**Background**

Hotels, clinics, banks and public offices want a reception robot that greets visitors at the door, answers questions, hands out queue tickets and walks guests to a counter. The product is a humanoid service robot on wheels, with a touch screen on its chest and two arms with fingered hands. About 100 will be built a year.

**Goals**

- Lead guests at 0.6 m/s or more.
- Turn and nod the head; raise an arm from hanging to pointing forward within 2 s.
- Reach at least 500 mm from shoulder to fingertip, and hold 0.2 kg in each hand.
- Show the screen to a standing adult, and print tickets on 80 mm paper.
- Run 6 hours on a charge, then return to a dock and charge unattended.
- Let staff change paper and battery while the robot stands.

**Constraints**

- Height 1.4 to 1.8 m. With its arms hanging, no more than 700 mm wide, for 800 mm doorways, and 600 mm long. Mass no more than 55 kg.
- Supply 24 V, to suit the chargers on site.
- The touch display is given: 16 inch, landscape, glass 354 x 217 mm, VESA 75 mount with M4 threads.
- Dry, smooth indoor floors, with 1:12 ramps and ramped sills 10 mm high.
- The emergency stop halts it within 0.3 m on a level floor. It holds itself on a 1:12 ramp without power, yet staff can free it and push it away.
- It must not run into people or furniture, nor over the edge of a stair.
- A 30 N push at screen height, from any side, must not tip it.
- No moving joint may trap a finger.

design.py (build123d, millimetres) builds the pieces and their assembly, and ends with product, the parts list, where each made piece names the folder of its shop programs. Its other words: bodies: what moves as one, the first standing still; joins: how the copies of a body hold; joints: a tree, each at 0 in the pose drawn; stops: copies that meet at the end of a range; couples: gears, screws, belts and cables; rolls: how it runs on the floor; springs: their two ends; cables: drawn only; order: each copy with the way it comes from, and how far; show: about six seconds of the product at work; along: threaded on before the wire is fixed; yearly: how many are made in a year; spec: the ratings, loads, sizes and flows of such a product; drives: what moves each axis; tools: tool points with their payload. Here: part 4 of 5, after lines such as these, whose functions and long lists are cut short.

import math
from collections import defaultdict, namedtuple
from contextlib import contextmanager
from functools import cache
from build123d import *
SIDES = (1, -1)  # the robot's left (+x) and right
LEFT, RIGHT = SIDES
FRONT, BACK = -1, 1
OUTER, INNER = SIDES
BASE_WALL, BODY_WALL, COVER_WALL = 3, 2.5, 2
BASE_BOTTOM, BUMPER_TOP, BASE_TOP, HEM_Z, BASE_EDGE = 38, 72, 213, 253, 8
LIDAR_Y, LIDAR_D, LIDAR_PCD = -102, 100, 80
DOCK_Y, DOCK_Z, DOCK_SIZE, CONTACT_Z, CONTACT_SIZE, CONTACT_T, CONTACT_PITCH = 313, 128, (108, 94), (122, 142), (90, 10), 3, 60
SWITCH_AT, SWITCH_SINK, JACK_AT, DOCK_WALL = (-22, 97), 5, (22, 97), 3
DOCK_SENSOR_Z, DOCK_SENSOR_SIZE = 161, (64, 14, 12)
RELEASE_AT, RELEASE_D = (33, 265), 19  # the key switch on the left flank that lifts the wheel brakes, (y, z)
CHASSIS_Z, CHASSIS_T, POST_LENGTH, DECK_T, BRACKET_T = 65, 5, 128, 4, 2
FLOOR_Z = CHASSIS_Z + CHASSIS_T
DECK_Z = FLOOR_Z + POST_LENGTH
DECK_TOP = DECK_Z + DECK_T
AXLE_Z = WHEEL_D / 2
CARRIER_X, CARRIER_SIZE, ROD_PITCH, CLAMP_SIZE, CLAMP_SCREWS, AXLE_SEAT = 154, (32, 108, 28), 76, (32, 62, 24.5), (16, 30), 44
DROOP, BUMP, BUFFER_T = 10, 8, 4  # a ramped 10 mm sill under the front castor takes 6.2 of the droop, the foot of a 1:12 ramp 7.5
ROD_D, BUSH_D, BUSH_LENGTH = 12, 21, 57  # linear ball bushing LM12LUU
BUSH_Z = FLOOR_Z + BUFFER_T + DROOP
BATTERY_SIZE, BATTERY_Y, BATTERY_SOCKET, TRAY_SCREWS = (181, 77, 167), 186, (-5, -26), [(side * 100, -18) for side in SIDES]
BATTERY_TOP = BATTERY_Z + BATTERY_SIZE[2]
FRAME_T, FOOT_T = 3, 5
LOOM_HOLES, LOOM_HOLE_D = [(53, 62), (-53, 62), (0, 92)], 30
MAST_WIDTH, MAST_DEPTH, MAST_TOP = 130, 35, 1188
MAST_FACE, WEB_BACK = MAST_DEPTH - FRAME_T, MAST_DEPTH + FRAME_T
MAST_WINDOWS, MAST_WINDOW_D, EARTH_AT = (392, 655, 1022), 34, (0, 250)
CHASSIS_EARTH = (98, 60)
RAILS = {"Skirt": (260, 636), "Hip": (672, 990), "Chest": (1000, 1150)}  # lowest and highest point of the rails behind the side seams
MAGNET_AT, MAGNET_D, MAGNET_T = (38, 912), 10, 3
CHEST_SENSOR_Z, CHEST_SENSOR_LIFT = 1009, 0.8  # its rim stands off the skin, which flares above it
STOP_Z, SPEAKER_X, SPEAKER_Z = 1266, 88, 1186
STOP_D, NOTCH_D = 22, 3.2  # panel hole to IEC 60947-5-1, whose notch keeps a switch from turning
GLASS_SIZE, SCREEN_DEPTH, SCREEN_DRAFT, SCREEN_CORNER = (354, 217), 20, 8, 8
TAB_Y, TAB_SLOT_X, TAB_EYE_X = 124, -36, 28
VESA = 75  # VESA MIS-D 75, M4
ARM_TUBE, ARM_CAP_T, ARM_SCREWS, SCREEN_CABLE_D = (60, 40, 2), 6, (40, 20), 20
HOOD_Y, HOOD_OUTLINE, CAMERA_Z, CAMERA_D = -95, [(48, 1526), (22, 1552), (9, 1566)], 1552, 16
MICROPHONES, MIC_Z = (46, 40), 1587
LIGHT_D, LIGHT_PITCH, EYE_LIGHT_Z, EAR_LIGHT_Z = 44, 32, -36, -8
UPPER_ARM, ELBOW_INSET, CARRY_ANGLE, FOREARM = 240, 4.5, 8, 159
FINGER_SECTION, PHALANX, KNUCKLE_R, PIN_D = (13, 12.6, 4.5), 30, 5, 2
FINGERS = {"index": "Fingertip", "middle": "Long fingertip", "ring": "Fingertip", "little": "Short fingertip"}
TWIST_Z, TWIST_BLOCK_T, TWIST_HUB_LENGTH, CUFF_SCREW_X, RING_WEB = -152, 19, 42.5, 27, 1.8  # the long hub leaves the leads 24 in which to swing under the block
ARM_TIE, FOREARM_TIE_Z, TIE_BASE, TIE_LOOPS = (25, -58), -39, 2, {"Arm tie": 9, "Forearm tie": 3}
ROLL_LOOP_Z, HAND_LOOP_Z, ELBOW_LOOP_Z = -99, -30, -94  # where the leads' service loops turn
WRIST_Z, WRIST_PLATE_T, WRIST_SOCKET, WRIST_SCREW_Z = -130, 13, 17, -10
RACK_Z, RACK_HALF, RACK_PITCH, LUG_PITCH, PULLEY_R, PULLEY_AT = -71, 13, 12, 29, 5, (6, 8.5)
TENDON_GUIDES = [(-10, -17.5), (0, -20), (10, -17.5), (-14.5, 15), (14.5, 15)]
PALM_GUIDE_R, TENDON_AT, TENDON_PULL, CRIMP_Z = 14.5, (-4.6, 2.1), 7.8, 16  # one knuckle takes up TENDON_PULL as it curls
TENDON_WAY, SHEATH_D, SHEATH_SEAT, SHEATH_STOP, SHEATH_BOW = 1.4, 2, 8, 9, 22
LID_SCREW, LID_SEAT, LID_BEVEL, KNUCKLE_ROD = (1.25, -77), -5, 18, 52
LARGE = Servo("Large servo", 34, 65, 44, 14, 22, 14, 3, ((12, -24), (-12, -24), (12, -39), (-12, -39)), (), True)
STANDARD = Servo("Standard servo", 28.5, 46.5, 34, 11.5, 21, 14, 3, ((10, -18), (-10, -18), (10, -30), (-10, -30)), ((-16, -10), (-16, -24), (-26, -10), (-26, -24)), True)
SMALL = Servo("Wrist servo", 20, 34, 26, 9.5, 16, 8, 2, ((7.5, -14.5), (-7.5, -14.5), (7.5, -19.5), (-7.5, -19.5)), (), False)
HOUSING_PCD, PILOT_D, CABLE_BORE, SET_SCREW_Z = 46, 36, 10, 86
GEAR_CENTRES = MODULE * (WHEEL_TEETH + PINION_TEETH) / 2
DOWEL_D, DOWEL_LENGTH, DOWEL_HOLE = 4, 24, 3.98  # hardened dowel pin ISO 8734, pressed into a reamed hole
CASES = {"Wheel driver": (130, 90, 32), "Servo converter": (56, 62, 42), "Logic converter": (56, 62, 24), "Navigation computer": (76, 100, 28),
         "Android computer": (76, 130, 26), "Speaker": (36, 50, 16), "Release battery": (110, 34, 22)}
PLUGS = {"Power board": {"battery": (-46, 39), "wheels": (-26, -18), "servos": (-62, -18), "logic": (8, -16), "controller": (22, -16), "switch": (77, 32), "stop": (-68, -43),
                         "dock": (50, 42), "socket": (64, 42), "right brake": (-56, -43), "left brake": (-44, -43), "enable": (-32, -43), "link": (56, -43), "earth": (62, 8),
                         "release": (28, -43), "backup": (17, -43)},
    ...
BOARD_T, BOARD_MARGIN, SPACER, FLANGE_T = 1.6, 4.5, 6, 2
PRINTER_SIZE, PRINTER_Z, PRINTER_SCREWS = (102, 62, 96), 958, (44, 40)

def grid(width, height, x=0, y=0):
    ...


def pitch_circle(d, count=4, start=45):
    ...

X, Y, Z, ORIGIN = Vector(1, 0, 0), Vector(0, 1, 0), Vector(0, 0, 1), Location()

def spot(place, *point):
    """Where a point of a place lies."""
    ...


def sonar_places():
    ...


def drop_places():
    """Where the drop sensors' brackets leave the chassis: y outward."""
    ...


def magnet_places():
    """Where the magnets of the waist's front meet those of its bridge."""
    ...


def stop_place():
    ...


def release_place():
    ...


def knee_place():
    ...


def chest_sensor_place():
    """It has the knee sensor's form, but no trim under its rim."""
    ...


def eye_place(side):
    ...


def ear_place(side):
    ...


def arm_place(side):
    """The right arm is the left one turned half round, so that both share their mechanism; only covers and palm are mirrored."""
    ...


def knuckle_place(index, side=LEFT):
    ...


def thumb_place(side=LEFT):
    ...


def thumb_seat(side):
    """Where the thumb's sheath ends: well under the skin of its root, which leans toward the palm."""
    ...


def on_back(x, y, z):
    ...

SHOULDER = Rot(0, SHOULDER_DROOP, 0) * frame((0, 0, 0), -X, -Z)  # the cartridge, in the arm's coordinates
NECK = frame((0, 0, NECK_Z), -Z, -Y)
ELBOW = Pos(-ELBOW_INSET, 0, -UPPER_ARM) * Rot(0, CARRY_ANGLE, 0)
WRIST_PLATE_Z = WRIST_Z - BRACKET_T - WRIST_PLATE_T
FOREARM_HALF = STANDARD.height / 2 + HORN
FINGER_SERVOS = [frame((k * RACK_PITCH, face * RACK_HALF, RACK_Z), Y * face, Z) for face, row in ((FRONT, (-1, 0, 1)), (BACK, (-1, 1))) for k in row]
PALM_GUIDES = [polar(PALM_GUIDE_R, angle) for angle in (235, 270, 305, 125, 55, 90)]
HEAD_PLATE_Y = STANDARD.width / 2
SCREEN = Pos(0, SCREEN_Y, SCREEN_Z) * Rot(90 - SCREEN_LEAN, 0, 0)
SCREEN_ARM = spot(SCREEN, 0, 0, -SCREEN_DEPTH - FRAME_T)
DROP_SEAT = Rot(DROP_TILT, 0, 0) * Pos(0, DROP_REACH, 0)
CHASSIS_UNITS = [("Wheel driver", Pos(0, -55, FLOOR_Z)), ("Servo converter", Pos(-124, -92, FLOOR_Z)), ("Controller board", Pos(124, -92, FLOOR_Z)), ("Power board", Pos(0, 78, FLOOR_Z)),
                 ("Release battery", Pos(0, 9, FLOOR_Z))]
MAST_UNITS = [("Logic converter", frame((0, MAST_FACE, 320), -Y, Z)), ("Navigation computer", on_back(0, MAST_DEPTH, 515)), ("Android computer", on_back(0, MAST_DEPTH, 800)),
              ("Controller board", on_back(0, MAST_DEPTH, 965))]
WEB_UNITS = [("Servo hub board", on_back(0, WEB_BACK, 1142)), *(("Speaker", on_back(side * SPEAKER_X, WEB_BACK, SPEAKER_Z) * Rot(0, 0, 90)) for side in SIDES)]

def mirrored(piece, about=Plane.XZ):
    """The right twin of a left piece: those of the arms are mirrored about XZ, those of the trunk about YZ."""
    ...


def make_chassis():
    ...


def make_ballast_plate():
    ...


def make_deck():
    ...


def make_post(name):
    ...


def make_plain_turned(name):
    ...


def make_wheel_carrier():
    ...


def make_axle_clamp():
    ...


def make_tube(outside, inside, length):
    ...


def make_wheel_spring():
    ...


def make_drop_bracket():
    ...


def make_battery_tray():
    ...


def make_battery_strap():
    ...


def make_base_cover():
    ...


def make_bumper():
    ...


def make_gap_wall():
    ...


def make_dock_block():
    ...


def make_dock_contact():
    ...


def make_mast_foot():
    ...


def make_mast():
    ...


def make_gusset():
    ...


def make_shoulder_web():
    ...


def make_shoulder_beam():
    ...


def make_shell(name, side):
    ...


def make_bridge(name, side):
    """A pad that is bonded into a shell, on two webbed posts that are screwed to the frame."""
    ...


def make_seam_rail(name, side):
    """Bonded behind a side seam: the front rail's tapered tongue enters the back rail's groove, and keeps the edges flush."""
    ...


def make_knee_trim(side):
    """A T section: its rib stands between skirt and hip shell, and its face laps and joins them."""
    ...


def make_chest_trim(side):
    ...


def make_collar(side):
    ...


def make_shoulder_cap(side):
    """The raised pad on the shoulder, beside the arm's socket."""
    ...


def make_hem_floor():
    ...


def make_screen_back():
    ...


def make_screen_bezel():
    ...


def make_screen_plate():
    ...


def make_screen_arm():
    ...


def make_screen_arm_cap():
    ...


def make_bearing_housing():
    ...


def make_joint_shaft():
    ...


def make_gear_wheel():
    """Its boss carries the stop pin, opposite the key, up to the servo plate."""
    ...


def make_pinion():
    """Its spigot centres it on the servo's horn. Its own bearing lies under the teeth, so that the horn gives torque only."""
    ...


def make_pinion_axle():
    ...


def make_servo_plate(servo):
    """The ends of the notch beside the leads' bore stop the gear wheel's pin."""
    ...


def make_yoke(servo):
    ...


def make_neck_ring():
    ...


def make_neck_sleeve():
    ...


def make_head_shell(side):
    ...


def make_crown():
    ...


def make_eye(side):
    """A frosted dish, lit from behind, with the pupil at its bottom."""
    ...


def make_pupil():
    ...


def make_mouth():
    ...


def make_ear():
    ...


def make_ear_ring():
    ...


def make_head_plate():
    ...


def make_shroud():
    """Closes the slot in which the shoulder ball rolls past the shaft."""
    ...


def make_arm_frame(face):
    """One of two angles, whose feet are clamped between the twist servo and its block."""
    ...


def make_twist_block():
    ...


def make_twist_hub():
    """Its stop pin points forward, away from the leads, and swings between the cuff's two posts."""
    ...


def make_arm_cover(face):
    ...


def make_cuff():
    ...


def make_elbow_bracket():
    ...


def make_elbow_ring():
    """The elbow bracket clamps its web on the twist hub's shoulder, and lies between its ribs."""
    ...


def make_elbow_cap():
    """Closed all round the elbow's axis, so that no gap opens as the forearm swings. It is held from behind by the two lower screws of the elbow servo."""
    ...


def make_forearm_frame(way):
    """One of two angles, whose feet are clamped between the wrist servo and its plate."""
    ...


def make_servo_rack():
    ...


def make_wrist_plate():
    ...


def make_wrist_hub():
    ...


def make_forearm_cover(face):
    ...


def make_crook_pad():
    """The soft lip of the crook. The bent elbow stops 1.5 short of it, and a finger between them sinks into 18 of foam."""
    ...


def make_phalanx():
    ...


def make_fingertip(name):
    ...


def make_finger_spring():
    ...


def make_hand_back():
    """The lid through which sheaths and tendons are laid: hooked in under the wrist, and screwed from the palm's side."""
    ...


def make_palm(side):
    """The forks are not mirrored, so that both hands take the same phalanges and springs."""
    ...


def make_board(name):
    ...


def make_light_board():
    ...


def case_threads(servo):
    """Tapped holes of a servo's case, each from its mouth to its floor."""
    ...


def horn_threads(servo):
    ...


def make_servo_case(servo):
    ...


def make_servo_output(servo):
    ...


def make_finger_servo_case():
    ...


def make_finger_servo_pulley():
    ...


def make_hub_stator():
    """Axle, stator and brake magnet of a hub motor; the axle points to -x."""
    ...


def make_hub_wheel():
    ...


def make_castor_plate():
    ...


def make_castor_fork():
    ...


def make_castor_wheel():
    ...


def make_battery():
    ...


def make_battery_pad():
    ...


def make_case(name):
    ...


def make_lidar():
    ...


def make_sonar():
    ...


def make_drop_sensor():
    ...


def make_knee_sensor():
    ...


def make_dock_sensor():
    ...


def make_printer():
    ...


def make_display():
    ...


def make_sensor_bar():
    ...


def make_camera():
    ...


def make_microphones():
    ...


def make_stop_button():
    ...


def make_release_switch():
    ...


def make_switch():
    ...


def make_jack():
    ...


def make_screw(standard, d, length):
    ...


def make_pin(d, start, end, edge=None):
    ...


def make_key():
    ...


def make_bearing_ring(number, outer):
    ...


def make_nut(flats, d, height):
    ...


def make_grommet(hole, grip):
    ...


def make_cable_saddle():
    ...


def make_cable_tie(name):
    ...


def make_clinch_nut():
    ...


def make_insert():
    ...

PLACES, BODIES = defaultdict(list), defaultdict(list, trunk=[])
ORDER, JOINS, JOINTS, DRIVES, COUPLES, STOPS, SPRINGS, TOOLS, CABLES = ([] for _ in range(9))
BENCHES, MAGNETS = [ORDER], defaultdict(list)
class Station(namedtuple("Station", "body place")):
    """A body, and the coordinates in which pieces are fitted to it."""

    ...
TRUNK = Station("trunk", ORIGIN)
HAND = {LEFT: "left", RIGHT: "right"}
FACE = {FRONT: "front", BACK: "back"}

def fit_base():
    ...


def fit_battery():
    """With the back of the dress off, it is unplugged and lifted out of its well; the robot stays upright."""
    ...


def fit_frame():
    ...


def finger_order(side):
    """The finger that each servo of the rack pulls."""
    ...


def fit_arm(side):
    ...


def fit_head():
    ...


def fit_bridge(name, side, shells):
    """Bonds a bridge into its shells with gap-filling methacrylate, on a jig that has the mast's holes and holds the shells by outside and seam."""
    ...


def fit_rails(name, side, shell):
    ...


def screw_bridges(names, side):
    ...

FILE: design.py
def fit_shells(side):
    face, out = FACE[side], Y * side * 120
    with TRUNK.group(f"chest {face}", out):
        chest = TRUNK.put(f"Chest {face}", ORIGIN, out)
        TRUNK.put(f"Chest trim {face}", ORIGIN, out, glue=chest)
        TRUNK.put(f"Collar {face}", ORIGIN, Z * 50, glue=chest)
        for hand in HAND.values():
            TRUNK.put(f"Shoulder cap {face} {hand}", ORIGIN, out, glue=chest)
        fit_rails("Chest", side, chest)
        for name in ("Midriff", "Chest"):
            fit_bridge(name, side, [chest])
        if side == BACK:
            TRUNK.at(stop_place()).put("Stop button", ORIGIN, Z * 40)
            TRUNK.at(stop_place()).put("Stop button nut", Pos(0, 0, -BODY_WALL - 5.2), Z * -30)
        else:
            TRUNK.at(chest_sensor_place()).put("Chest sensor", ORIGIN, Z * 30, glue=chest)
    screw_bridges(("Midriff", "Chest"), side)
    with TRUNK.group(f"dress {face}", out * 3):
        trim = TRUNK.put(f"Knee trim {face}", ORIGIN, out)
        skirt, hip = (TRUNK.put(f"{name} {face}", ORIGIN, -out, glue=trim) for name in ("Skirt", "Hip"))
        fit_rails("Skirt", side, skirt)
        fit_rails("Hip", side, hip)
        fit_bridge("Skirt", side, [skirt])
        fit_bridge("Hip", side, [hip])
        fit_bridge("Waist", side, [hip])
        if side == BACK:
            TRUNK.put("Waist back", ORIGIN, out, glue="Waist bridge back-1")
            TRUNK.at(release_place()).put("Release switch", ORIGIN, Z * 40)
            TRUNK.at(release_place()).put("Release switch nut", Pos(0, 0, -BODY_WALL - 3.5), Z * -32)
        else:
            for hand, place in zip(SIDES, magnet_places()):
                MAGNETS["waist", hand].append(TRUNK.at(place).put("Magnet", Pos(0, 0, -MAGNET_T), Z * 20, glue="Waist bridge front-1"))
            TRUNK.put("Hem floor", ORIGIN, Z * -20, glue=skirt)
            TRUNK.at(knee_place()).put("Knee sensor", ORIGIN, Z * 30, glue=trim)
    screw_bridges(("Skirt", "Hip", "Waist"), side)


def fit_waist_panel():
    """It pulls off by hand when the printer needs paper."""
    with TRUNK.group("waist panel", Y * -120):
        panel = TRUNK.put("Waist front", ORIGIN, Y * -20)
        for hand, place in zip(SIDES, magnet_places()):
            MAGNETS["waist", hand].append(TRUNK.at(place).put("Magnet", ORIGIN, Z * -20, glue=panel))


def fit_screen():
    screen = TRUNK.at(SCREEN)
    with TRUNK.group("screen", Y * -160):
        arm = TRUNK.put("Screen arm", Pos(SCREEN_ARM), Y * 20)  # TIG welded to its cap and plate
        TRUNK.put("Screen arm cap", Pos(0, MAST_DEPTH, SCREEN_ARM.Z), Y * 20, weld=arm)
        screen.put("Screen plate", Pos(0, 0, -SCREEN_DEPTH - FRAME_T), Z * 20, weld=arm)
        back = screen.put("Screen back", ORIGIN, Z * 20)
        screen.put("Display", ORIGIN, Z * 30)
        screen.screws("Button screw M4x10", grid(VESA, VESA), "z", -SCREEN_DEPTH - FRAME_T, -1)
        with screen.group("bezel", Z * 20):
            screen.put("Sensor bar", ORIGIN, Z * -20, glue=screen.put("Screen bezel", ORIGIN, Z * 20, glue=back))
    TRUNK.screws("Button screw M5x10", grid(*ARM_SCREWS, 0, SCREEN_ARM.Z), "y", WEB_BACK, 1)
    TRUNK.put("Web grommet", on_back(0, WEB_BACK, SCREEN_ARM.Z), Y * 15, press="Shoulder web-1")


# ================================================================ cables
POWER, SIGNAL, BUS = "red rubber", "grey rubber", "black rubber"
FEED_D, EARTH_D, LEAD_D, HAND_LEAD_D = 9, 4.5, 4, 3  # cores of 2 x 6 mm2, 6 mm2, 2 x 0.5 mm2 and 2 x 0.25 mm2; the servo leads also hold an RS-485 pair
PANEL, CHASSIS_CONTROLLER, UPPER_CONTROLLER, HUB = CHASSIS_UNITS[3], CHASSIS_UNITS[2], MAST_UNITS[3], WEB_UNITS[0]


def run(station, *points):
    return [(station.body, spot(station.place, *point)) for point in points]


def plug(unit, name, rise):
    """From a board's plug straight up."""
    board, place = unit
    return run(TRUNK.at(place * Pos(*PLUGS[board][name], SPACER + BOARD_T)), (0, 0, 0), (0, 0, rise))


def cable(d, finish, *runs, inside=None):
    """A cable along straight runs, bent at each corner to three and a half diameters: its own, or those of the tube that it lies inside."""
    stops = [stop for stretch in runs for stop in stretch]
    legs = [b - a for (_, a), (_, b) in zip(stops, stops[1:])]
    through = [(*stops[0], legs[0])]
    for k, ((body, corner), before, after) in enumerate(zip(stops[1:], legs, legs[1:])):
        room = min(before.length * (0.9 if k == 0 else 0.48), after.length * (0.9 if k == len(legs) - 2 else 0.48))
        reach = min(max(3.5 * (inside or d) * math.tan(math.radians(before.get_angle(after) / 2)), d), room)
        through += [(body, corner - before.normalized() * reach, before), (body, corner + after.normalized() * reach, after)]
    through.append((*stops[-1], legs[-1]))
    CABLES.append({"d": d, "finish": finish, "through": [[body, [round(v, 2) for v in point], [round(v, 3) for v in way.normalized()]] for body, point, way in through]})


def wires(count, d, apart, *runs):
    """Single wires side by side: plus, minus and signals."""
    for k, finish in enumerate((POWER, BUS, SIGNAL, SIGNAL)[:count]):
        cable(d, finish, [(body, point + apart * (k - (count - 1) / 2)) for stretch in runs for body, point in stretch])


def wire_base():
    top, converter = (FLOOR_Z + CASES[name][2] for name in ("Wheel driver", "Servo converter"))
    socket = TRUNK.at(Pos(BATTERY_SOCKET[0], BATTERY_SOCKET[1] + BATTERY_Y, BATTERY_TOP))
    cable(FEED_D, POWER, plug(PANEL, "battery", 48), run(TRUNK, (-5, 92, 172), (-5, 92, BATTERY_TOP + 62)), run(socket, (0, 0, 62), (0, 0, 3)))
    cable(3, SIGNAL, run(socket, (24, 0, 0), (24, 0, 30)), run(TRUNK, (6, 98, BATTERY_TOP + 30), (6, 98, 160), (38, -40, 160), (38, -40, top)))
    cable(7, POWER, plug(PANEL, "wheels", 62), run(TRUNK, (-1, -36, 140), (-1, -36, top)))
    cable(7, POWER, plug(PANEL, "servos", 72), run(TRUNK, (-106, -66, 150), (-106, -66, converter)))
    cable(3, "yellow rubber", plug(PANEL, "enable", 50), run(TRUNK, (-41, -40, 128), (-41, -40, top)))
    cable(4, POWER, plug(PANEL, "controller", 68), plug(CHASSIS_CONTROLLER, "power", 68)[::-1])
    cable(5, SIGNAL, plug(PANEL, "link", 58), plug(CHASSIS_CONTROLLER, "link", 58)[::-1])
    cable(3, POWER, plug(PANEL, "backup", 28), run(TRUNK, (17, 12, 106), (17, 12, FLOOR_Z + CASES["Release battery"][2])))
    # Mast and chassis are bonded to 0 V by straps as thick as the feeds, each on a bare spot under a screw of its own.
    cable(EARTH_D, "green rubber", plug(PANEL, "earth", 62), run(TRUNK, (6, 86, 176), (6, 86, EARTH_AT[1]), (EARTH_AT[0], MAST_DEPTH + 3, EARTH_AT[1])))
    cable(EARTH_D, "green rubber", plug(PANEL, "earth", 28), run(TRUNK, (*CHASSIS_EARTH, 106), (*CHASSIS_EARTH, FLOOR_Z + 3)))
    # The cover's leads pass beside the battery, and are plugged in through its empty well once the cover is on.
    lane = lambda z: run(TRUNK, (99.5, 142, z), (99.5, 240, z))
    wires(2, 1.6, Vector(1.3, 0, 1.3), plug(PANEL, "switch", 20), lane(97), run(TRUNK, (SWITCH_AT[0], 240, SWITCH_AT[1]), (SWITCH_AT[0], DOCK_Y - SWITCH_SINK - 17, SWITCH_AT[1])))
    cable(4, POWER, plug(PANEL, "socket", 26), lane(104), run(TRUNK, (JACK_AT[0], 250, JACK_AT[1]), (JACK_AT[0], DOCK_Y - 13, JACK_AT[1])))
    for z, finish in zip(CONTACT_Z, (BUS, POWER)):
        cable(2.5, finish, plug(PANEL, "dock", z - 78), lane(z), run(TRUNK, (CONTACT_PITCH / 2, 262, z), (CONTACT_PITCH / 2, DOCK_Y - 5, z)))
    dock = TRUNK.at(on_back(0, DOCK_Y - DOCK_SENSOR_SIZE[2], DOCK_SENSOR_Z))
    cable(3, SIGNAL, plug(CHASSIS_CONTROLLER, "sensors", 84), run(TRUNK, (116, -60, DOCK_SENSOR_Z)), lane(DOCK_SENSOR_Z), run(dock, (-1.7, 0, -40), (-1.7, 0, 0)))
    cable(4, SIGNAL, plug(CHASSIS_CONTROLLER, "bus", 45), run(TRUNK, (52, -96, 123), (52, -96, top)))
    for side in SIDES:
        axle = TRUNK.on(f"{HAND[side]} wheel carrier").at(Pos(side * (CARRIER_X - 19), 0, AXLE_Z))
        cable(5, BUS, run(axle, (0, -1.8, 0), (side * -24, -1.8, 0)), run(TRUNK, (side * 104, -10, 122), (side * 28, -14, 122), (side * 28, -14, top)))
        cable(3, POWER, run(axle, (0, 2.6, 0), (side * -20, 2.6, 0)), run(TRUNK, (side * 108, 12, 114)), plug(PANEL, f"{HAND[side]} brake", 36)[::-1])
    sonars = [TRUNK.at(place) for place in sorted(sonar_places(), key=lambda place: math.atan2(place.position.X, -place.position.Y))]
    for first, second in zip(sonars, sonars[1:]):
        cable(3, SIGNAL, run(first, (31.5, 0, -13), (42, 0, -15)), run(second, (-42, 0, -15), (-31.5, 0, -13)))
    cable(3, SIGNAL, run(dock, (1.7, 0, 0), (1.7, 0, -40)), run(TRUNK, (-124, 236, 150), (-212, 132, 125)), run(sonars[0], (-42, 0, -15), (-31.5, 0, -13)))
    flank, tail = [(137, 168), (126, 100), (124, -50)], [(-60, 250), (84, 250), (122, 232)]
    lanes = ([(112, -140)], [(-80, -156), (100, -140)], [(250, -84), (176, -96)], [(-250, -84), (-180, -118), (-80, -126), (96, -134)],
             flank[1:], [(-122, 226), *tail, *flank], [tail[-1], *flank], [*tail[1:], *flank])
    for place, way in zip(drop_places(), lanes):
        z = 114 if place.position.X > 0 else 118
        lead = run(TRUNK.at(place * DROP_SEAT), (0, 0, 0), (0, 0, z - FLOOR_Z - 1))
        cable(3, SIGNAL, lead, run(TRUNK, *((*point, z) for point in way)), plug(CHASSIS_CONTROLLER, "drop", z - 78)[::-1])


def wire_trunk():
    """Power rises on the right of the mast's back, signals on the left."""
    navigation, android = (TRUNK.at(place) for _, place in MAST_UNITS[1:3])
    port = lambda x: run(android, (-x, 64.5, 7), (-x, 116, 7))
    inlet = TRUNK.at(HUB[1] * Pos(*PLUGS[HUB[0]]["power"], SPACER + BOARD_T + FEED_D / 2))  # a right-angle XT60, facing down
    cable(FEED_D, POWER, run(TRUNK, (-122, -66, FLOOR_Z + CASES["Servo converter"][2]), (-122, -66, 166), (-57, 57, 166), (-57, 57, 330), (-56, 42, 400), (-56, 42, 998),
                             (-22, 42, 1048), (-22, 42, 1066)), run(inlet, (0, -36, 0), (0, 0, 0)))
    cable(5, POWER, plug(PANEL, "logic", 96), run(TRUNK, (-53, 70, 180), (-53, 70, 235), (-80, 40, 262), (-80, -16, 276), (-15, -16, 293), (-15, 8, 293)))
    cable(4, "yellow rubber", plug(PANEL, "stop", 40), run(TRUNK, (-45, 59, 170), (-45, 59, 300), (-54, 52, 400), (-54, 52, 1236)),
          run(TRUNK.at(stop_place()), (50, 0, -21), (11, 0, -21)))
    cable(4, "yellow rubber", plug(PANEL, "release", 40), run(TRUNK, (50, 70, 165), (50, 70, 250), (110, 120, 250), (160, 40, 226)),
          run(TRUNK.at(release_place()), (0, 0, -60), (0, 0, -30)))  # its bow lets the skirt's back come off far enough to unplug it
    cable(5, POWER, run(TRUNK, (22, 8, 336), (22, -24, 336), (45, -12, 385), (45, 10, 430), (45, 10, PRINTER_Z - PRINTER_SIZE[1] / 2)))
    cable(4, POWER, run(TRUNK, (15, 8, 347), (15, -12, 347), (0, -12, 392), (0, 42, 392)), run(navigation, (0, -49.5, 7)))
    cable(5, POWER, run(TRUNK, (-15, 8, 347), (-15, -14, 347), (-45, -8, 385), (-45, 10, 430), (-45, 5, 625), (0, 2, 652), (0, 42, 652)), run(android, (0, -64.5, 7)))
    cable(4, SIGNAL, run(TRUNK, (0, LIDAR_Y, DECK_TOP), (0, LIDAR_Y, 182), (48, 58, 182), (48, 58, 370), (14, 42, 410)), run(navigation, (-14, -49.5, 7)))
    cable(4, SIGNAL, plug(CHASSIS_CONTROLLER, "host", 104), run(TRUNK, (58, 62, 182), (58, 62, 375), (26, 42, 412)), run(navigation, (-26, -49.5, 7)))
    cable(5, "blue rubber", run(navigation, (-24, 49.5, 7)), run(android, (-24, -64.5, 7)))
    cable(3, SIGNAL, run(android, (0, 64.5, 7), (0, 108, 7)), run(TRUNK, (0, 62, 922)), plug(UPPER_CONTROLLER, "host", 20)[::-1])
    cable(3, POWER, run(android, (-8, 64.5, 7), (-8, 108, 7)), run(TRUNK, (16, 62, 922)), plug(UPPER_CONTROLLER, "power", 20)[::-1])
    cable(4, BUS, port(-18), run(TRUNK, (-45, 48, 936), (-45, 52, 1000), (-6, 54, 1022), (-6, 8, 1022), (-6, 8, PRINTER_Z + PRINTER_SIZE[1] / 2)))
    cable(6, BUS, port(16), run(TRUNK, (52, 50, 936), (54, 50, 1140), (0, 68, SCREEN_ARM.Z), (0, SCREEN_ARM.Y + 12, SCREEN_ARM.Z)), run(TRUNK.at(SCREEN), (0, 0, BODY_WALL - SCREEN_DEPTH)))
    cable(2, SIGNAL, run(TRUNK.at(SCREEN), (0, 60, -13), (0, 108, -13.5), (0, TAB_Y - 2, -13), (0, TAB_Y + 3, -11)))
    for side in SIDES:
        wires(2, 1.4, Vector(side, 1, 0) * 1.1, port(side * 30), run(TRUNK, (side * 46, 60, 926), (side * 68, 60, 932), (side * 68, 44, 960), (side * 68, 44, 1090), (side * SPEAKER_X, 50, 1125), (side * SPEAKER_X, 50, SPEAKER_Z - 18)))
    cable(3, SIGNAL, run(TRUNK.at(knee_place()), (0, 0, -16), (0, 0, -45)), run(TRUNK, (9, 10, 650), (9, 46, 650)), run(navigation, (-9, 49.5, 7)))
    cable(3, SIGNAL, run(TRUNK.at(chest_sensor_place()), (0, 0, -16), (0, 0, -36)), run(TRUNK, (-57, 12, CHEST_SENSOR_Z), (-57, 12, 690), (-9, 12, 661), (-9, 42, 661)),
          run(navigation, (9, 49.5, 7)))  # down beside the printer, inside the mast
    cable(3, SIGNAL, plug(UPPER_CONTROLLER, "bus", 20), run(TRUNK, (20, 60, 1000), (22, 42, 1040), (22, 42, 1070), (22, 66, 1098)), plug(HUB, "bus", 20)[::-1])


def wire_head():
    neck, head, gear = TRUNK.on("neck"), TRUNK.on("head"), TRUNK.at(NECK)
    bore = lambda x, y: run(TRUNK, (x, y, 1256)) + run(neck, (x, y, 1357))
    cable(LEAD_D, BUS, plug(HUB, "neck", 30), run(TRUNK, (-14, 72, 1194), (-12, 45, 1218), (-14, 45, 1240), (-34, 52, 1258), (-30, 10, 1256)), run(gear, (-30, GEAR_CENTRES, 124), (-11.5, GEAR_CENTRES, 124)))
    cable(LEAD_D, BUS, run(gear, (0, GEAR_CENTRES - STANDARD.width / 2, 124)), bore(0, -2.4), run(neck, (0, -27, 1362)), run(head, (0, -27, 1402), (0, -HEAD_PLATE_Y, 1402)))
    # Camera and microphones each have a USB lead of their own from the Android computer.
    cable(3, SIGNAL, run(TRUNK, (24, 42, 864.5), (24, 42, 916), (59, 41, 934), (59, 43, 1100), (54, 46, 1235), (36, 48, 1260), (28, 16, 1256)), bore(3.1, 0.4), run(neck, (5, 27, 1362)),
          run(head, (5, 27, 1485), (0, -25, 1490), (0, -35, CAMERA_Z), (0, HOOD_Y + 35, CAMERA_Z)))
    cable(3, SIGNAL, run(TRUNK, (24, 45.5, 864.5), (24, 45.5, 908), (59, 52, 922), (58.5, 55, 950), (58.5, 55, 1000), (60, 48, 1100), (58, 48, 1240), (36, 53, 1266), (26, 20, 1261)),
          bore(0, 2.9), run(neck, (0, 29, 1360)), run(head, (0, 29, 1440), (0, 60, 1490), (0, 24, 1550), (0, 24, MIC_Z - 3)))
    lights = [head.at(place * Pos(0, 0, z - BOARD_T)) for place, z in ((ear_place(RIGHT), EAR_LIGHT_Z), (eye_place(RIGHT), EYE_LIGHT_Z), (eye_place(LEFT), EYE_LIGHT_Z), (ear_place(LEFT), EAR_LIGHT_Z))]
    socket = lambda light, name: run(light.at(Pos(*PLUGS["Light board"][name])), (0, 0, 0), (0, 0, -24))
    cable(3, SIGNAL, plug(UPPER_CONTROLLER, "sensors", 22), run(TRUNK, (-49, 58, 1030), (-49.5, 44, 1100), (-50, 46, 1238), (-38, 50, 1268), (-28, 16, 1266)), bore(-3.1, 0.4), run(neck, (-5, 27, 1362)),
          run(head, (-5, 27, 1440), (-55, 27, 1470)), socket(lights[0], "in")[::-1])
    for first, second in zip(lights, lights[1:]):
        wires(3, 1.2, Vector(1, 0.8, 0.6), socket(first, "out"), socket(second, "in")[::-1])


def wire_arm(side):
    name = HAND[side]
    upper = Station(f"{name} upper arm", arm_place(side))
    gear, link = TRUNK.at(arm_place(side) * SHOULDER), upper.on(f"{name} elbow link")
    forearm = upper.on(f"{name} forearm").at(ELBOW)
    hand = forearm.on(f"{name} hand").at(Pos(0, 0, -FOREARM))
    handed = lambda station, *points: run(station, *((x, side * y, z) for x, y, z in points))

    def into_arm(lead, x, rise, bore):
        """From the hub up the web's back, and through its window and the hollow shaft."""
        back = run(TRUNK, *((side * u, y, z) for u, y, z in ((x, WEB_BACK + rise, 1200), (x, 60, 1246), (x - 6, 52, 1275), (x - 6, 24, 1277))))
        return plug(HUB, f"{name} {lead}", rise) + back + run(gear, (*bore, 146), (*bore, 100)) + run(gear.on(f"{name} shoulder"), (*bore, 24))

    def roll_loop(y, *in_tie):
        """Hangs free under the roll servo, and rises to the tie on the frame. A roll of 80 degrees takes 35 of the 50 that it gives."""
        tie = (ARM_TIE[0] + in_tie[0], TIE_BASE + (TIE_LOOPS["Arm tie"] - LARGE.height) / 2 + in_tie[1])
        return handed(upper, (-24 if y else -27, y, -22), (-25, 1.5 * y, ROLL_LOOP_Z + 4 * (not y)), (*tie, ROLL_LOOP_Z + 4 * (not y)), (*tie, ARM_TIE[1] + 8))

    cable(LEAD_D, BUS, plug(HUB, f"{name} pitch", 30), run(TRUNK, (side * 64, 64, 1206), (side * 64, 54, 1232), (side * 60, 56, 1256), (side * 58, LARGE.width / 2, 1254)))
    cable(LEAD_D, BUS, into_arm("roll", 51, 30, (-side * 2.2, -1.4)), roll_loop(-4, 0, -2.4), handed(upper, (32, -16, -33), (32, -14, -6), (LARGE.width / 2, -14, -6)))
    cable(LEAD_D, BUS, into_arm("elbow", 56, 25, (side * 2.2, -1.4)), roll_loop(4, 2, 1.3)[:-1],
          handed(upper, (27, -14.2, -40), (36, 14, -40), (36, 14, -66), (28, -9, -96), (28, -9, TWIST_Z + STANDARD.height)))
    # Across the twist both leads hang from a loop and swing beside the block: 60 degrees take 11 of the 24 that each loop gives.
    cable(LEAD_D, BUS, handed(upper, (30, 0, TWIST_Z + STANDARD.height), (30, 0, ELBOW_LOOP_Z), (26, 30, ELBOW_LOOP_Z), (22, 31, -126), (3, 29, -158)),
          handed(link, (2.5, 19.3, -192), (2.5, 19.3, -202), (-2, 19.4, -216), (-3, 22, -227), (-4, 21, -239), (-4, STANDARD.width / 2, -248)))
    # The hand's lead crosses the elbow on its axis, between frame and cheek, so that bending leaves its length as it is.
    beside = -FOREARM_HALF - BRACKET_T - TIE_BASE - HAND_LEAD_D / 2
    cable(HAND_LEAD_D, BUS, into_arm("hand", 61, 20, (0, 2.4)), roll_loop(0, -2.2, 1.6)[:-1],
          handed(upper, (22.8, -13.9, HAND_LOOP_Z), (23, 14, HAND_LOOP_Z), (23, 15, -66), (21, 30, -88), (12, 33, -122), (-3, 29, -158)),
          handed(link, (-3, 19.3, -192), (-3, 19.3, -200), (-8, 19.6, -211), (-17, 18.5, -221)), handed(link.at(ELBOW), (beside + 1, 11, 11), (beside, 0, 4)),
          run(forearm, (beside, 0, FOREARM_TIE_Z - 10), (-24, 20, -54), (-12, 25, -54), (0, 19, -63), (-7, 15, -75)))
    for link_points in (((8, 15.5, -77), (-8, 15.5, -77)), ((8, 16, -67), (1, 16, -67), (1, -1, -67)), *(((way * 4, -15.5, -77), (way * 8, -15.5, -77)) for way in SIDES)):
        wires(4, 1.1, Z * 1.2, run(forearm, *link_points))  # 12 V, 0 V and the RS-485 pair go on from one finger servo to the next
    cable(HAND_LEAD_D, BUS, run(forearm, (-12, 18, -75), (-12, 25, -80), (-9, 20, -98), (-7, 12, WRIST_Z + SMALL.height)))
    for finger, servo, guide, inlet in zip(finger_order(side), FINGER_SERVOS, TENDON_GUIDES, PALM_GUIDES):
        knuckle = hand.at(thumb_place(side) if finger == "thumb" else knuckle_place(list(FINGERS).index(finger), side))
        first, tip = knuckle.on(f"{name} {finger} knuckle"), knuckle.on(f"{name} {finger} tip").at(Pos(0, 0, -PHALANX))
        start = run(forearm.on(f"{name} {finger} pulley").at(servo), (PULLEY_R, *PULLEY_AT)) + run(forearm, (guide[0] or PULLEY_R + 1, guide[1] * 1.1, -103), (*guide, WRIST_Z + 4))
        seat = thumb_seat(side) if finger == "thumb" else (*TENDON_AT, SHEATH_STOP)
        if finger == "thumb":
            slack = run(hand, (*inlet, -46), (-9, side * 7, -46), (-9, side * 7, -28), (-3, side * -11, -26))
            end = run(first, (*TENDON_AT, -4), (*TENDON_AT, -CRIMP_Z))
        else:
            k = list(FINGERS).index(finger)
            middle = (inlet[1] + knuckle_place(k, side).position.Y) / 2
            bow = (3 * k - 4, middle - math.copysign(SHEATH_BOW, middle))
            slack = run(hand, (*inlet, -28), (*bow, -41), (*bow, -53)) + run(knuckle, (*TENDON_AT, 20))
            end = run(first, (*TENDON_AT, -4), (*TENDON_AT, 4 - PHALANX)) + run(tip, (*TENDON_AT, -4), (*TENDON_AT, -CRIMP_Z))
        # A PTFE sheath is seated in wrist plate and knuckle. Its bow in the palm gives the 16 mm that the turning wrist takes, so the finger stays still.
        # The servo's zero takes up the tendon's slack.
        sheath = run(forearm, (*guide, WRIST_PLATE_Z + SHEATH_SEAT), (*guide, WRIST_PLATE_Z - 2)) + run(hand, (*inlet, 2)) + slack + run(knuckle, seat)
        cable(0.5, "steel", start, sheath, run(knuckle, (*TENDON_AT, 4)), end, inside=SHEATH_D)  # it winds on the pulley's groove, and is drawn to where it leaves it
        cable(SHEATH_D, "white plastic", sheath)


fit_base()
fit_frame()
fit_arm(LEFT)
fit_arm(RIGHT)
fit_head()
fit_shells(FRONT)
fit_screen()
fit_battery()
fit_shells(BACK)
fit_waist_panel()
JOINS.extend([*pair, "magnet"] for pair in MAGNETS.values())
wire_base()
wire_trunk()
wire_head()
wire_arm(LEFT)
wire_arm(RIGHT)


def copies(name, piece):
    return [place * piece for place in PLACES[name]]


if __name__ == "__main__":
    assembly = Compound(children=[
        *copies("Chassis", make_chassis()),  # Chassis
        *copies("Ballast plate", make_ballast_plate()),  # Ballast plate
        *copies("Deck", make_deck()),  # Deck
        *copies("Deck post", make_post("Deck post")),  # Deck post
        *copies("Guide rod", make_post("Guide rod")),  # Guide rod
        *copies("Cover spacer", make_plain_turned("Cover spacer")),  # Cover spacer
        *copies("Servo spacer", make_post("Servo spacer")),  # Servo spacer
        *copies("Wheel carrier", make_wheel_carrier()),  # Wheel carrier
        *copies("Axle clamp", make_axle_clamp()),  # Axle clamp
        *copies("Twist block", make_twist_block()),  # Twist block
        *copies("Wheel spring", make_wheel_spring()),  # Wheel spring
        *copies("Drop bracket", make_drop_bracket()),  # Drop bracket
        *copies("Battery tray", make_battery_tray()),  # Battery tray
        *copies("Battery strap", make_battery_strap()),  # Battery strap
        *copies("Head plate", make_head_plate()),  # Head plate
        *copies("Elbow bracket", make_elbow_bracket()),  # Elbow bracket
        *copies("Arm frame front", make_arm_frame(FRONT)),  # Arm frame front
        *copies("Arm frame back", make_arm_frame(BACK)),  # Arm frame back
        *copies("Forearm frame outer", make_forearm_frame(OUTER)),  # Forearm frame outer
        *copies("Forearm frame inner", make_forearm_frame(INNER)),  # Forearm frame inner

        *copies("Face", make_head_shell(FRONT)),  # Face
        *copies("Head back", make_head_shell(BACK)),  # Head back
        *copies("Base cover", make_base_cover()),  # Base cover
        *copies("Bumper", make_bumper()),  # Bumper
        *copies("Gap wall", make_gap_wall()),  # Gap wall
        *copies("Dock block", make_dock_block()),  # Dock block
        *copies("Dock contact", make_dock_contact()),  # Dock contact
        *copies("Mast foot", make_mast_foot()),  # Mast foot
        *copies("Mast", make_mast()),  # Mast
        *copies("Gusset", make_gusset()),  # Gusset
        *copies("Shoulder web", make_shoulder_web()),  # Shoulder web
        *copies("Shoulder beam", make_shoulder_beam()),  # Shoulder beam
        *copies("Skirt front", make_shell("Skirt", FRONT)),  # Skirt front
        *copies("Skirt back", make_shell("Skirt", BACK)),  # Skirt back
        *copies("Hip front", make_shell("Hip", FRONT)),  # Hip front
        *copies("Hip back", make_shell("Hip", BACK)),  # Hip back
        *copies("Waist front", make_shell("Waist", FRONT)),  # Waist front
        *copies("Waist back", make_shell("Waist", BACK)),  # Waist back
        *copies("Chest front", make_shell("Chest", FRONT)),  # Chest front
        *copies("Chest back", make_shell("Chest", BACK)),  # Chest back
        *copies("Skirt bridge front", make_bridge("Skirt", FRONT)),  # Skirt bridge front
        *copies("Skirt bridge back", make_bridge("Skirt", BACK)),  # Skirt bridge back
        *copies("Hip bridge front", make_bridge("Hip", FRONT)),  # Hip bridge front
        *copies("Hip bridge back", make_bridge("Hip", BACK)),  # Hip bridge back
        *copies("Waist bridge front", make_bridge("Waist", FRONT)),  # Waist bridge front
        *copies("Waist bridge back", make_bridge("Waist", BACK)),  # Waist bridge back
        *copies("Midriff bridge front", make_bridge("Midriff", FRONT)),  # Midriff bridge front
        *copies("Midriff bridge back", make_bridge("Midriff", BACK)),  # Midriff bridge back
        *copies("Chest bridge front", make_bridge("Chest", FRONT)),  # Chest bridge front
        *copies("Chest bridge back", make_bridge("Chest", BACK)),  # Chest bridge back
        *copies("Knee trim front", make_knee_trim(FRONT)),  # Knee trim front
        *copies("Knee trim back", make_knee_trim(BACK)),  # Knee trim back
        *copies("Chest trim front", make_chest_trim(FRONT)),  # Chest trim front
        *copies("Chest trim back", make_chest_trim(BACK)),  # Chest trim back
        *copies("Collar front", make_collar(FRONT)),  # Collar front
        *copies("Collar back", make_collar(BACK)),  # Collar back
        *copies("Skirt rail front left", make_seam_rail("Skirt", FRONT)),  # Skirt rail front left
        *copies("Skirt rail front right", mirrored(make_seam_rail("Skirt", FRONT), Plane.YZ)),  # Skirt rail front right
        *copies("Skirt rail back left", make_seam_rail("Skirt", BACK)),  # Skirt rail back left
        *copies("Skirt rail back right", mirrored(make_seam_rail("Skirt", BACK), Plane.YZ)),  # Skirt rail back right
        *copies("Hip rail front left", make_seam_rail("Hip", FRONT)),  # Hip rail front left
        *copies("Hip rail front right", mirrored(make_seam_rail("Hip", FRONT), Plane.YZ)),  # Hip rail front right
        *copies("Hip rail back left", make_seam_rail("Hip", BACK)),  # Hip rail back left
        *copies("Hip rail back right", mirrored(make_seam_rail("Hip", BACK), Plane.YZ)),  # Hip rail back right
        *copies("Chest rail front left", make_seam_rail("Chest", FRONT)),  # Chest rail front left
        *copies("Chest rail front right", mirrored(make_seam_rail("Chest", FRONT), Plane.YZ)),  # Chest rail front right
        *copies("Chest rail back left", make_seam_rail("Chest", BACK)),  # Chest rail back left
        *copies("Chest rail back right", mirrored(make_seam_rail("Chest", BACK), Plane.YZ)),  # Chest rail back right
        *copies("Shoulder cap front left", make_shoulder_cap(FRONT)),  # Shoulder cap front left
        *copies("Shoulder cap front right", mirrored(make_shoulder_cap(FRONT), Plane.YZ)),  # Shoulder cap front right
        *copies("Shoulder cap back left", make_shoulder_cap(BACK)),  # Shoulder cap back left
        *copies("Shoulder cap back right", mirrored(make_shoulder_cap(BACK), Plane.YZ)),  # Shoulder cap back right
        *copies("Hem floor", make_hem_floor()),  # Hem floor
        *copies("Screen back", make_screen_back()),  # Screen back
        *copies("Screen bezel", make_screen_bezel()),  # Screen bezel
        *copies("Screen plate", make_screen_plate()),  # Screen plate
        *copies("Screen arm", make_screen_arm()),  # Screen arm
        *copies("Screen arm cap", make_screen_arm_cap()),  # Screen arm cap
        *copies("Bearing housing", make_bearing_housing()),  # Bearing housing
        *copies("Joint shaft", make_joint_shaft()),  # Joint shaft
        *copies("Twist hub", make_twist_hub()),  # Twist hub
        *copies("Wrist plate", make_wrist_plate()),  # Wrist plate
        *copies("Wrist hub", make_wrist_hub()),  # Wrist hub
        *copies("Gear wheel", make_gear_wheel()),  # Gear wheel
        *copies("Pinion", make_pinion()),  # Pinion
        *copies("Pinion axle", make_pinion_axle()),  # Pinion axle
        *copies("Shoulder servo plate", make_servo_plate(LARGE)),  # Shoulder servo plate
        *copies("Shoulder yoke", make_yoke(LARGE)),  # Shoulder yoke
        *copies("Neck servo plate", make_servo_plate(STANDARD)),  # Neck servo plate
        *copies("Neck yoke", make_yoke(STANDARD)),  # Neck yoke
        *copies("Neck ring", make_neck_ring()),  # Neck ring
        *copies("Neck sleeve", make_neck_sleeve()),  # Neck sleeve
        *copies("Crown", make_crown()),  # Crown
        *copies("Ear", make_ear()),  # Ear
        *copies("Shroud", make_shroud()),  # Shroud
        *copies("Eye left", make_eye(LEFT)),  # Eye left
        *copies("Eye right", make_eye(RIGHT)),  # Eye right
        *copies("Pupil", make_pupil()),  # Pupil
        *copies("Mouth", make_mouth()),  # Mouth
        *copies("Ear ring", make_ear_ring()),  # Ear ring
        *copies("Arm cover front left", make_arm_cover(FRONT)),  # Arm cover front left
        *copies("Forearm cover front left", make_forearm_cover(FRONT)),  # Forearm cover front left
        *copies("Arm cover back left", make_arm_cover(BACK)),  # Arm cover back left
        *copies("Forearm cover back left", make_forearm_cover(BACK)),  # Forearm cover back left
        *copies("Cuff left", make_cuff()),  # Cuff left
        *copies("Elbow cap left", make_elbow_cap()),  # Elbow cap left
        *copies("Palm left", make_palm(LEFT)),  # Palm left
        *copies("Hand back left", make_hand_back()),  # Hand back left
        *copies("Arm cover front right", mirrored(make_arm_cover(FRONT))),  # Arm cover front right
        *copies("Forearm cover front right", mirrored(make_forearm_cover(FRONT))),  # Forearm cover front right
        *copies("Arm cover back right", mirrored(make_arm_cover(BACK))),  # Arm cover back right
        *copies("Forearm cover back right", mirrored(make_forearm_cover(BACK))),  # Forearm cover back right
        *copies("Cuff right", mirrored(make_cuff())),  # Cuff right
        *copies("Elbow cap right", mirrored(make_elbow_cap())),  # Elbow cap right
        *copies("Palm right", make_palm(RIGHT)),  # Palm right
        *copies("Hand back right", mirrored(make_hand_back())),  # Hand back right
        *copies("Crook pad", make_crook_pad()),  # Crook pad
        *copies("Elbow ring", make_elbow_ring()),  # Elbow ring
        *copies("Servo rack", make_servo_rack()),  # Servo rack
        *copies("Phalanx", make_phalanx()),  # Phalanx
        *copies("Fingertip", make_fingertip("Fingertip")),  # Fingertip
        *copies("Long fingertip", make_fingertip("Long fingertip")),  # Long fingertip
        *copies("Short fingertip", make_fingertip("Short fingertip")),  # Short fingertip
        *copies("Finger spring", make_finger_spring()),  # Finger spring
        *copies("Power board", make_board("Power board")),  # Power board
        *copies("Controller board", make_board("Controller board")),  # Controller board
        *copies("Servo hub board", make_board("Servo hub board")),  # Servo hub board
        *copies("Light board", make_light_board()),  # Light board
        *copies("Large servo case", make_servo_case(LARGE)),  # Large servo case
        *copies("Large servo output", make_servo_output(LARGE)),  # Large servo output
        *copies("Standard servo case", make_servo_case(STANDARD)),  # Standard servo case
        *copies("Standard servo output", make_servo_output(STANDARD)),  # Standard servo output
        *copies("Wrist servo case", make_servo_case(SMALL)),  # Wrist servo case
        *copies("Wrist servo output", make_servo_output(SMALL)),  # Wrist servo output
        *copies("Finger servo case", make_finger_servo_case()),  # Finger servo case
        *copies("Finger servo pulley", make_finger_servo_pulley()),  # Finger servo pulley
        *copies("Hub stator", make_hub_stator()),  # Hub stator
        *copies("Hub wheel", make_hub_wheel()),  # Hub wheel
        *copies("Castor plate", make_castor_plate()),  # Castor plate
        *copies("Castor fork", make_castor_fork()),  # Castor fork
        *copies("Castor wheel", make_castor_wheel()),  # Castor wheel
        *copies("Battery", make_battery()),  # Battery
        *copies("Lidar", make_lidar()),  # Lidar
        *copies("Sonar", make_sonar()),  # Sonar
        *copies("Drop sensor", make_drop_sensor()),  # Drop sensor
        *copies("Knee sensor", make_knee_sensor()),  # Knee sensor
        *copies("Chest sensor", make_knee_sensor()),  # Chest sensor
        *copies("Dock sensor", make_dock_sensor()),  # Dock sensor
        *copies("Printer", make_printer()),  # Printer
        *copies("Display", make_display()),  # Display
        *copies("Sensor bar", make_sensor_bar()),  # Sensor bar
        *copies("Camera", make_camera()),  # Camera
        *copies("Microphones", make_microphones()),  # Microphones
        *copies("Stop button", make_stop_button()),  # Stop button
        *copies("Release switch", make_release_switch()),  # Release switch
        *copies("Switch", make_switch()),  # Switch
        *copies("Jack", make_jack()),  # Jack
        *copies("Clinch nut", make_clinch_nut()),  # Clinch nut
        *copies("Wheel driver", make_case("Wheel driver")),  # Wheel driver
        *copies("Servo converter", make_case("Servo converter")),  # Servo converter
        *copies("Logic converter", make_case("Logic converter")),  # Logic converter
        *copies("Navigation computer", make_case("Navigation computer")),  # Navigation computer
        *copies("Android computer", make_case("Android computer")),  # Android computer
        *copies("Speaker", make_case("Speaker")),  # Speaker
        *copies("Release battery", make_case("Release battery")),  # Release battery
        *copies("Stop button nut", make_nut(27, STOP_D, 4)),  # Stop button nut
        *copies("Release switch nut", make_nut(22, RELEASE_D, 3)),  # Release switch nut
        *copies("Web grommet", make_grommet(SCREEN_CABLE_D, FRAME_T + ARM_CAP_T)),  # Web grommet
        *copies("Yoke grommet", make_grommet(CABLE_BORE + 2, BRACKET_T)),  # Yoke grommet
        *copies("Loom grommet", make_grommet(LOOM_HOLE_D, FOOT_T + DECK_T)),  # Loom grommet
        *copies("Mast grommet", make_grommet(MAST_WINDOW_D, FRAME_T)),  # Mast grommet
        *copies("Cable saddle", make_cable_saddle()),  # Cable saddle
        *copies("Arm tie", make_cable_tie("Arm tie")),  # Arm tie
        *copies("Forearm tie", make_cable_tie("Forearm tie")),  # Forearm tie
        *copies("Battery pad", make_battery_pad()),  # Battery pad
        *copies("Magnet", make_pin(MAGNET_D, 0, MAGNET_T, 0.2)),  # Magnet
        *copies("Jack nut", make_nut(10, 8, 2)),  # Jack nut
        *copies("Slide bush", make_tube(BUSH_D, ROD_D + 0.03, BUSH_LENGTH)),  # Slide bush
        *copies("Droop buffer", make_tube(28, ROD_D + 0.2, BUFFER_T)),  # Droop buffer
        *copies("Bump spring", make_tube(20, ROD_D + 0.5, DECK_Z - BUSH_Z - BUSH_LENGTH)),  # Bump spring
        *copies("Board spacer", make_tube(6, 3.2, SPACER)),  # Board spacer
        *copies("Washer M5", make_tube(10, 5.3, 1)),  # Washer M5
        *copies("Insert", make_insert()),  # Insert
        *copies("Cover rest", make_pin(20, 0, BASE_TOP - BASE_WALL - DECK_TOP)),  # Cover rest
        *copies("Knuckle pin", make_pin(PIN_D, 0, 12)),  # Knuckle pin
        *copies("Knuckle rod", make_pin(PIN_D, 0, KNUCKLE_ROD)),  # Knuckle rod
        *copies("Stop pin", make_pin(DOWEL_D, 0, DOWEL_LENGTH)),  # Stop pin
        *copies("Key", make_key()),  # Key
        *copies("Set screw M5x6", make_pin(5, -6, 0)),  # Set screw M5x6
        *copies("Bearing 6804 outer", make_bearing_ring(6804, True)),  # Bearing 6804 outer
        *copies("Bearing 6804 inner", make_bearing_ring(6804, False)),  # Bearing 6804 inner
        *copies("Bearing 6803 outer", make_bearing_ring(6803, True)),  # Bearing 6803 outer
        *copies("Bearing 6803 inner", make_bearing_ring(6803, False)),  # Bearing 6803 inner
        *copies("Bearing 6900 outer", make_bearing_ring(6900, True)),  # Bearing 6900 outer
        *copies("Bearing 6900 inner", make_bearing_ring(6900, False)),  # Bearing 6900 inner
        *copies("Button screw M3x6", make_screw("ISO7380", 3, 6)),  # Button screw M3x6
        *copies("Button screw M3x8", make_screw("ISO7380", 3, 8)),  # Button screw M3x8
        *copies("Button screw M3x12", make_screw("ISO7380", 3, 12)),  # Button screw M3x12
        *copies("Button screw M3x25", make_screw("ISO7380", 3, 25)),  # Button screw M3x25
        *copies("Button screw M4x10", make_screw("ISO7380", 4, 10)),  # Button screw M4x10
        *copies("Button screw M4x16", make_screw("ISO7380", 4, 16)),  # Button screw M4x16
        *copies("Button screw M5x8", make_screw("ISO7380", 5, 8)),  # Button screw M5x8
        *copies("Button screw M5x10", make_screw("ISO7380", 5, 10)),  # Button screw M5x10
        *copies("Button screw M6x10", make_screw("ISO7380", 6, 10)),  # Button screw M6x10
        *copies("Button screw M6x16", make_screw("ISO7380", 6, 16)),  # Button screw M6x16
        *copies("Cap screw M2x8", make_screw("ISO4762", 2, 8)),  # Cap screw M2x8
        *copies("Cap screw M2x20", make_screw("ISO4762", 2, 20)),  # Cap screw M2x20
        *copies("Cap screw M3x8", make_screw("ISO4762", 3, 8)),  # Cap screw M3x8
        *copies("Cap screw M3x12", make_screw("ISO4762", 3, 12)),  # Cap screw M3x12
        *copies("Cap screw M3x50", make_screw("ISO4762", 3, 50)),  # Cap screw M3x50
        *copies("Cap screw M4x10", make_screw("ISO4762", 4, 10)),  # Cap screw M4x10
        *copies("Cap screw M5x35", make_screw("ISO4762", 5, 35)),  # Cap screw M5x35
        *copies("Cap screw M6x14", make_screw("ISO4762", 6, 14)),  # Cap screw M6x14
        *copies("Tapping screw 2.2x6.5", make_screw("TAPPING", 2.2, 6.5)),  # Tapping screw 2.2x6.5
        *copies("Tapping screw 2.2x9.5", make_screw("TAPPING", 2.2, 9.5)),  # Tapping screw 2.2x9.5
        *copies("Tapping screw 2.9x9.5", make_screw("TAPPING", 2.9, 9.5)),  # Tapping screw 2.9x9.5
        *copies("Tapping screw 2.9x13", make_screw("TAPPING", 2.9, 13)),  # Tapping screw 2.9x13
    ])

WHITE, PURPLE, BLACK, NATURAL, CYAN, BRIGHT = "#f6f7f6 paint", "#a763d6 paint", "dark grey paint", "#f2f2f0 plastic", "#a6f1f7 plastic", "aluminium"


def made(material, finish, *names):
    return {name: {"folder": name.lower().replace(" ", "_"), "material": material, "finish": finish} for name in names}


def bought(what, grams, finish="black plastic", **more):
    return {"bought": what, "grams": grams, "finish": finish, **more}


def tapped(d, ends, male=False):
    return [{"male": male, "d": d, "pitch": {2: 0.4, 3: 0.5, 4: 0.7, 8: 1, 19: 1, 22: 1}[d], "from": list(mouth), "to": list(floor)} for mouth, floor in ends]


def servo_pieces(servo, what, grams):
    # Horn and idler are drawn as one piece, though only the horn is driven
    return {servo.name + " case": bought(what, grams - 8, threads=tapped(servo.thread, case_threads(servo))),
            servo.name + " output": bought(what, 8, "aluminium", threads=tapped(servo.thread, horn_threads(servo)))}


def curled(hand, share):
    return {joint["name"]: share * joint["range"][1] for joint in JOINTS if joint["moves"].startswith(hand) and joint["moves"].endswith("pulley")}


HUB_MOTOR = "brushless hub motor 5.5 inch 24 V 100 W, 4 N m rated, 10 N m peak, with encoder, rubber tyre and spring-applied brake 2 N m"
CASTOR = "swivel castor 50 mm, polyurethane tread, 40 kg"
FINGER_SERVO = "micro bus servo 12 V 3 W, 0.25 N m, with 10 mm tendon pulley"
STOP_BUTTON = "emergency stop button 22 mm, latching, normally closed, 24 V 3 A"
SCREW_STANDARDS = {"Cap": "ISO4762", "Button": "ISO7380", "Tapping": "TAPPING", "Set": "ISO4026"}

product = {
    "name": "Humanoid reception robot with chest screen",
    "yearly": 100,
    "pieces": {
        **made("ABS", PURPLE, "Bumper", "Waist front", "Waist back"),
        **made("ABS", WHITE, "Base cover", "Gap wall", "Skirt front", "Skirt back", "Hip front", "Hip back", "Chest front", "Chest back", "Hem floor",
               "Screen back", "Screen bezel"),
        **made("FR4", "green plastic", "Power board", "Controller board", "Servo hub board", "Light board"),
        **made("PA12", BLACK, "Dock block"),
        **made("PA12", NATURAL, "Skirt bridge front", "Skirt bridge back", "Hip bridge front", "Hip bridge back", "Waist bridge front", "Waist bridge back",
               "Midriff bridge front", "Midriff bridge back", "Chest bridge front", "Chest bridge back", "Palm left", "Palm right", "Servo rack", "Phalanx",
               "Fingertip", "Long fingertip", "Short fingertip", "Hand back left", "Hand back right"),
        **made("PA12", NATURAL, *(f"{name} rail {face} {hand}" for name in RAILS for face in FACE.values() for hand in HAND.values())),
        **made("PA12", WHITE, *(f"Shoulder cap {face} {hand}" for face in FACE.values() for hand in HAND.values())),
        **made("PA12", PURPLE, "Knee trim front", "Knee trim back", "Chest trim front", "Chest trim back", "Collar front", "Collar back", "Cuff left",
               "Cuff right", "Elbow ring"),
        **made("PA12", WHITE, "Face", "Head back", "Neck ring", "Neck sleeve", "Crown", "Ear", "Shroud", "Arm cover front left", "Forearm cover front left",
               "Arm cover back left", "Forearm cover back left", "Elbow cap left", "Arm cover front right", "Forearm cover front right", "Arm cover back right",
               "Forearm cover back right", "Elbow cap right"),
        **made("acrylic", "black plastic", "Pupil"),
        **made("acrylic", CYAN, "Ear ring"),
        **made("alloy steel 42CrMo4", "blackened steel", "Gear wheel", "Pinion"),
        **made("aluminium 5052-H32", BRIGHT, "Battery tray", "Battery strap", "Head plate", "Arm frame front", "Arm frame back", "Forearm frame outer",
               "Forearm frame inner", "Neck yoke"),
        **made("aluminium 6061-T6", BRIGHT, "Deck post", "Cover spacer", "Servo spacer", "Wheel carrier", "Axle clamp", "Twist block", "Bearing housing",
               "Twist hub", "Wrist plate", "Wrist hub"),
        **made("aluminium 7075-T6", BRIGHT, "Joint shaft"),
        **made("brass C260", "nickel", "Dock contact"),
        **made("mild steel S235", "zinc steel", "Shoulder servo plate", "Neck servo plate", "Drop bracket"),
        **made("mild steel S235", BLACK, "Chassis", "Ballast plate", "Deck", "Mast foot", "Mast", "Gusset", "Shoulder web", "Shoulder beam"),
        **made("mild steel S235", WHITE, "Screen plate", "Screen arm", "Screen arm cap"),
        **made("resin", "#d873b4 plastic", "Mouth"),
        **made("resin", CYAN, "Eye left", "Eye right"),
        **made("foam", NATURAL, "Crook pad"),  # soft polyurethane with an integral skin
        **made("spring steel", "steel", "Wheel spring", "Finger spring"),
        **made("hardened shaft steel", "steel", "Guide rod"),
        **made("steel C45", "blackened steel", "Pinion axle"),
        **made("structural steel S355", "zinc steel", "Elbow bracket", "Shoulder yoke"),
        **servo_pieces(LARGE, "bus servo 12 V 50 W, brushless, 500:1 steel gears, 6 N m rated, 18 N m stall, 16 rpm, magnetic encoder, horn and ball-bearing idler", 215),
        **servo_pieces(STANDARD, "bus servo 12 V 25 W, brushless, 530:1 steel gears, 2 N m rated, 6 N m stall, 25 rpm, magnetic encoder, horn and ball-bearing idler", 100),
        **servo_pieces(SMALL, "bus servo 12 V 10 W, 288:1 metal gears, 0.33 N m rated, 1 N m stall, magnetic encoder", 26),
        "Finger servo case": bought(FINGER_SERVO, 8),
        "Finger servo pulley": bought(FINGER_SERVO, 1, "aluminium"),
        "Hub stator": bought(HUB_MOTOR, 1450, "steel"),
        "Hub wheel": bought(HUB_MOTOR, 1350),
        "Castor plate": bought(CASTOR, 60, "zinc steel"),
        "Castor fork": bought(CASTOR, 70, "blackened steel"),
        "Castor wheel": bought(CASTOR, 50),
        "Battery": bought("lithium battery pack 24 V 20 Ah with protection board, 50 A fuse, thermistor and RS-485 gauge", 4200, "#1f62c4 plastic"),
        "Wheel driver": bought("two-channel hub motor driver 24 V 15 A, RS-485", 430, "black paint"),
        "Servo converter": bought("DC-DC converter 24 V to 12 V 40 A, current limited", 350, "aluminium"),
        "Logic converter": bought("DC-DC converter 24 V to 12 V 10 A, with undervoltage cut-off at 23 V", 190, "aluminium"),
        "Navigation computer": bought("navigation computer 12 V 10 W with attitude sensor, fanless", 300, "aluminium"),
        "Android computer": bought("Android computer 12 V 8 W, quad core, with audio amplifier and two 12 V outlets looped from its inlet, fanless", 340, "aluminium"),
        "Speaker": bought("boxed loudspeaker 4 ohm 3 W", 45),
        "Release battery": bought("backup battery 24 V 0.5 A, NiMH 4 Wh, with charger and automatic changeover", 150),
        "Lidar": bought("scanning lidar 5 V 2 W, 18 m", 240, threads=tapped(3, [((*p, 0), (*p, 7)) for p in pitch_circle(LIDAR_PCD)])),
        "Sonar": bought("ultrasonic sensor pair 5 V 0.1 W, 1.5 m, addressable serial bus", 22),
        "Drop sensor": bought("infrared drop sensor 5 V 0.1 W, triangulating, switches at 100 mm", 5),
        "Knee sensor": bought("time-of-flight depth sensor, USB 5 V 1 W, 70 x 60 degrees, 4 m, optics tilted 45 degrees under a dome", 8),
        "Chest sensor": bought("time-of-flight depth sensor, USB 5 V 1 W, 70 x 60 degrees, 4 m, optics level under a dome", 8),
        "Dock sensor": bought("docking sensor 5 V 0.4 W: infrared beacon receivers and time-of-flight rangers over 130 degrees, addressable serial bus", 14),
        "Printer": bought("kiosk ticket printer 80 mm, USB, 12 V, 5 A peak, with cutter and paper roll", 520, "grey plastic", threads=tapped(4, [((*p, 0), (*p, 8)) for p in grid(*PRINTER_SCREWS)])),
        "Display": bought("open-frame touch display 16 inch 12 V 9 W with USB hub, VESA 75", 1150, "#4a2fd0 plastic", threads=tapped(4, [((*p, BODY_WALL - SCREEN_DEPTH), (*p, -10)) for p in grid(VESA, VESA)])),
        "Sensor bar": bought("face camera and proximity sensor bar, USB 5 V 1 W", 20),
        "Camera": bought("camera module 2 megapixel, USB 5 V 1 W, with bezel", 14),
        "Microphones": bought("four-microphone array, USB 5 V 0.5 W", 18, "green plastic"),
        "Stop button": bought(STOP_BUTTON, 40, "red plastic", threads=tapped(STOP_D, [((0, 0, 0), (0, 0, -26))], True)),
        "Stop button nut": bought("panel nut M22x1", 3, threads=tapped(STOP_D, [((0, 0, 0), (0, 0, 4))])),
        "Release switch": bought("key switch 19 mm, two positions, one normally closed and one normally open contact, 24 V 3 A", 25,
                                 threads=tapped(RELEASE_D, [((0, 0, 0), (0, 0, -30))], True)),
        "Release switch nut": bought("panel nut M19x1", 3, "nickel", threads=tapped(RELEASE_D, [((0, 0, 0), (0, 0, 3))])),
        "Switch": {"bought": "SWITCH rocker"},  # its catches are not drawn
        "Jack": {"bought": "JACK 5.5x2.1"},
        "Jack nut": bought("panel nut M8x1", 0.6, "nickel", threads=tapped(8, [((0, 0, 0), (0, 0, 2))])),
        "Magnet": {"bought": "MAGNET 10x3"},
        "Battery pad": bought("self-adhesive foam pad 160 x 26 x 5", 3, "black rubber", material="foam"),
        "Cable saddle": bought("nylon wire saddle 21 x 21 with barbed stem for a 4.8 mm hole", 1, "white plastic", material="PA6"),
        **{name: bought("nylon push-mount cable tie 3.6 x 100 for a 4.8 mm hole", 0.4, "white plastic", material="PA6") for name in TIE_LOOPS},
        "Loom grommet": bought("push-in grommet for a 30 mm hole", 1.3, "black rubber", material="rubber"),
        "Mast grommet": bought("push-in grommet for a 34 mm hole", 0.7, "black rubber", material="rubber"),
        "Web grommet": bought("push-in grommet for a 20 mm hole", 0.8, "black rubber", material="rubber"),
        "Yoke grommet": bought("push-in grommet for a 12 mm hole", 0.2, "black rubber", material="rubber"),
        "Slide bush": bought("linear ball bushing LM12LUU 12 x 21 x 57", 80, "steel"),
        "Droop buffer": bought("self-adhesive rubber buffer ring 12 x 28 x 4", 2, "black rubber", material="rubber"),
        "Bump spring": bought("hollow polyurethane spring 12.5 x 20 x 57, 90 Shore A, 60 N/mm", 13, "black rubber", material="rubber"),
        "Board spacer": bought("nylon spacer 3.2 x 6 x 6", 0.2, "white plastic", material="PA6"),
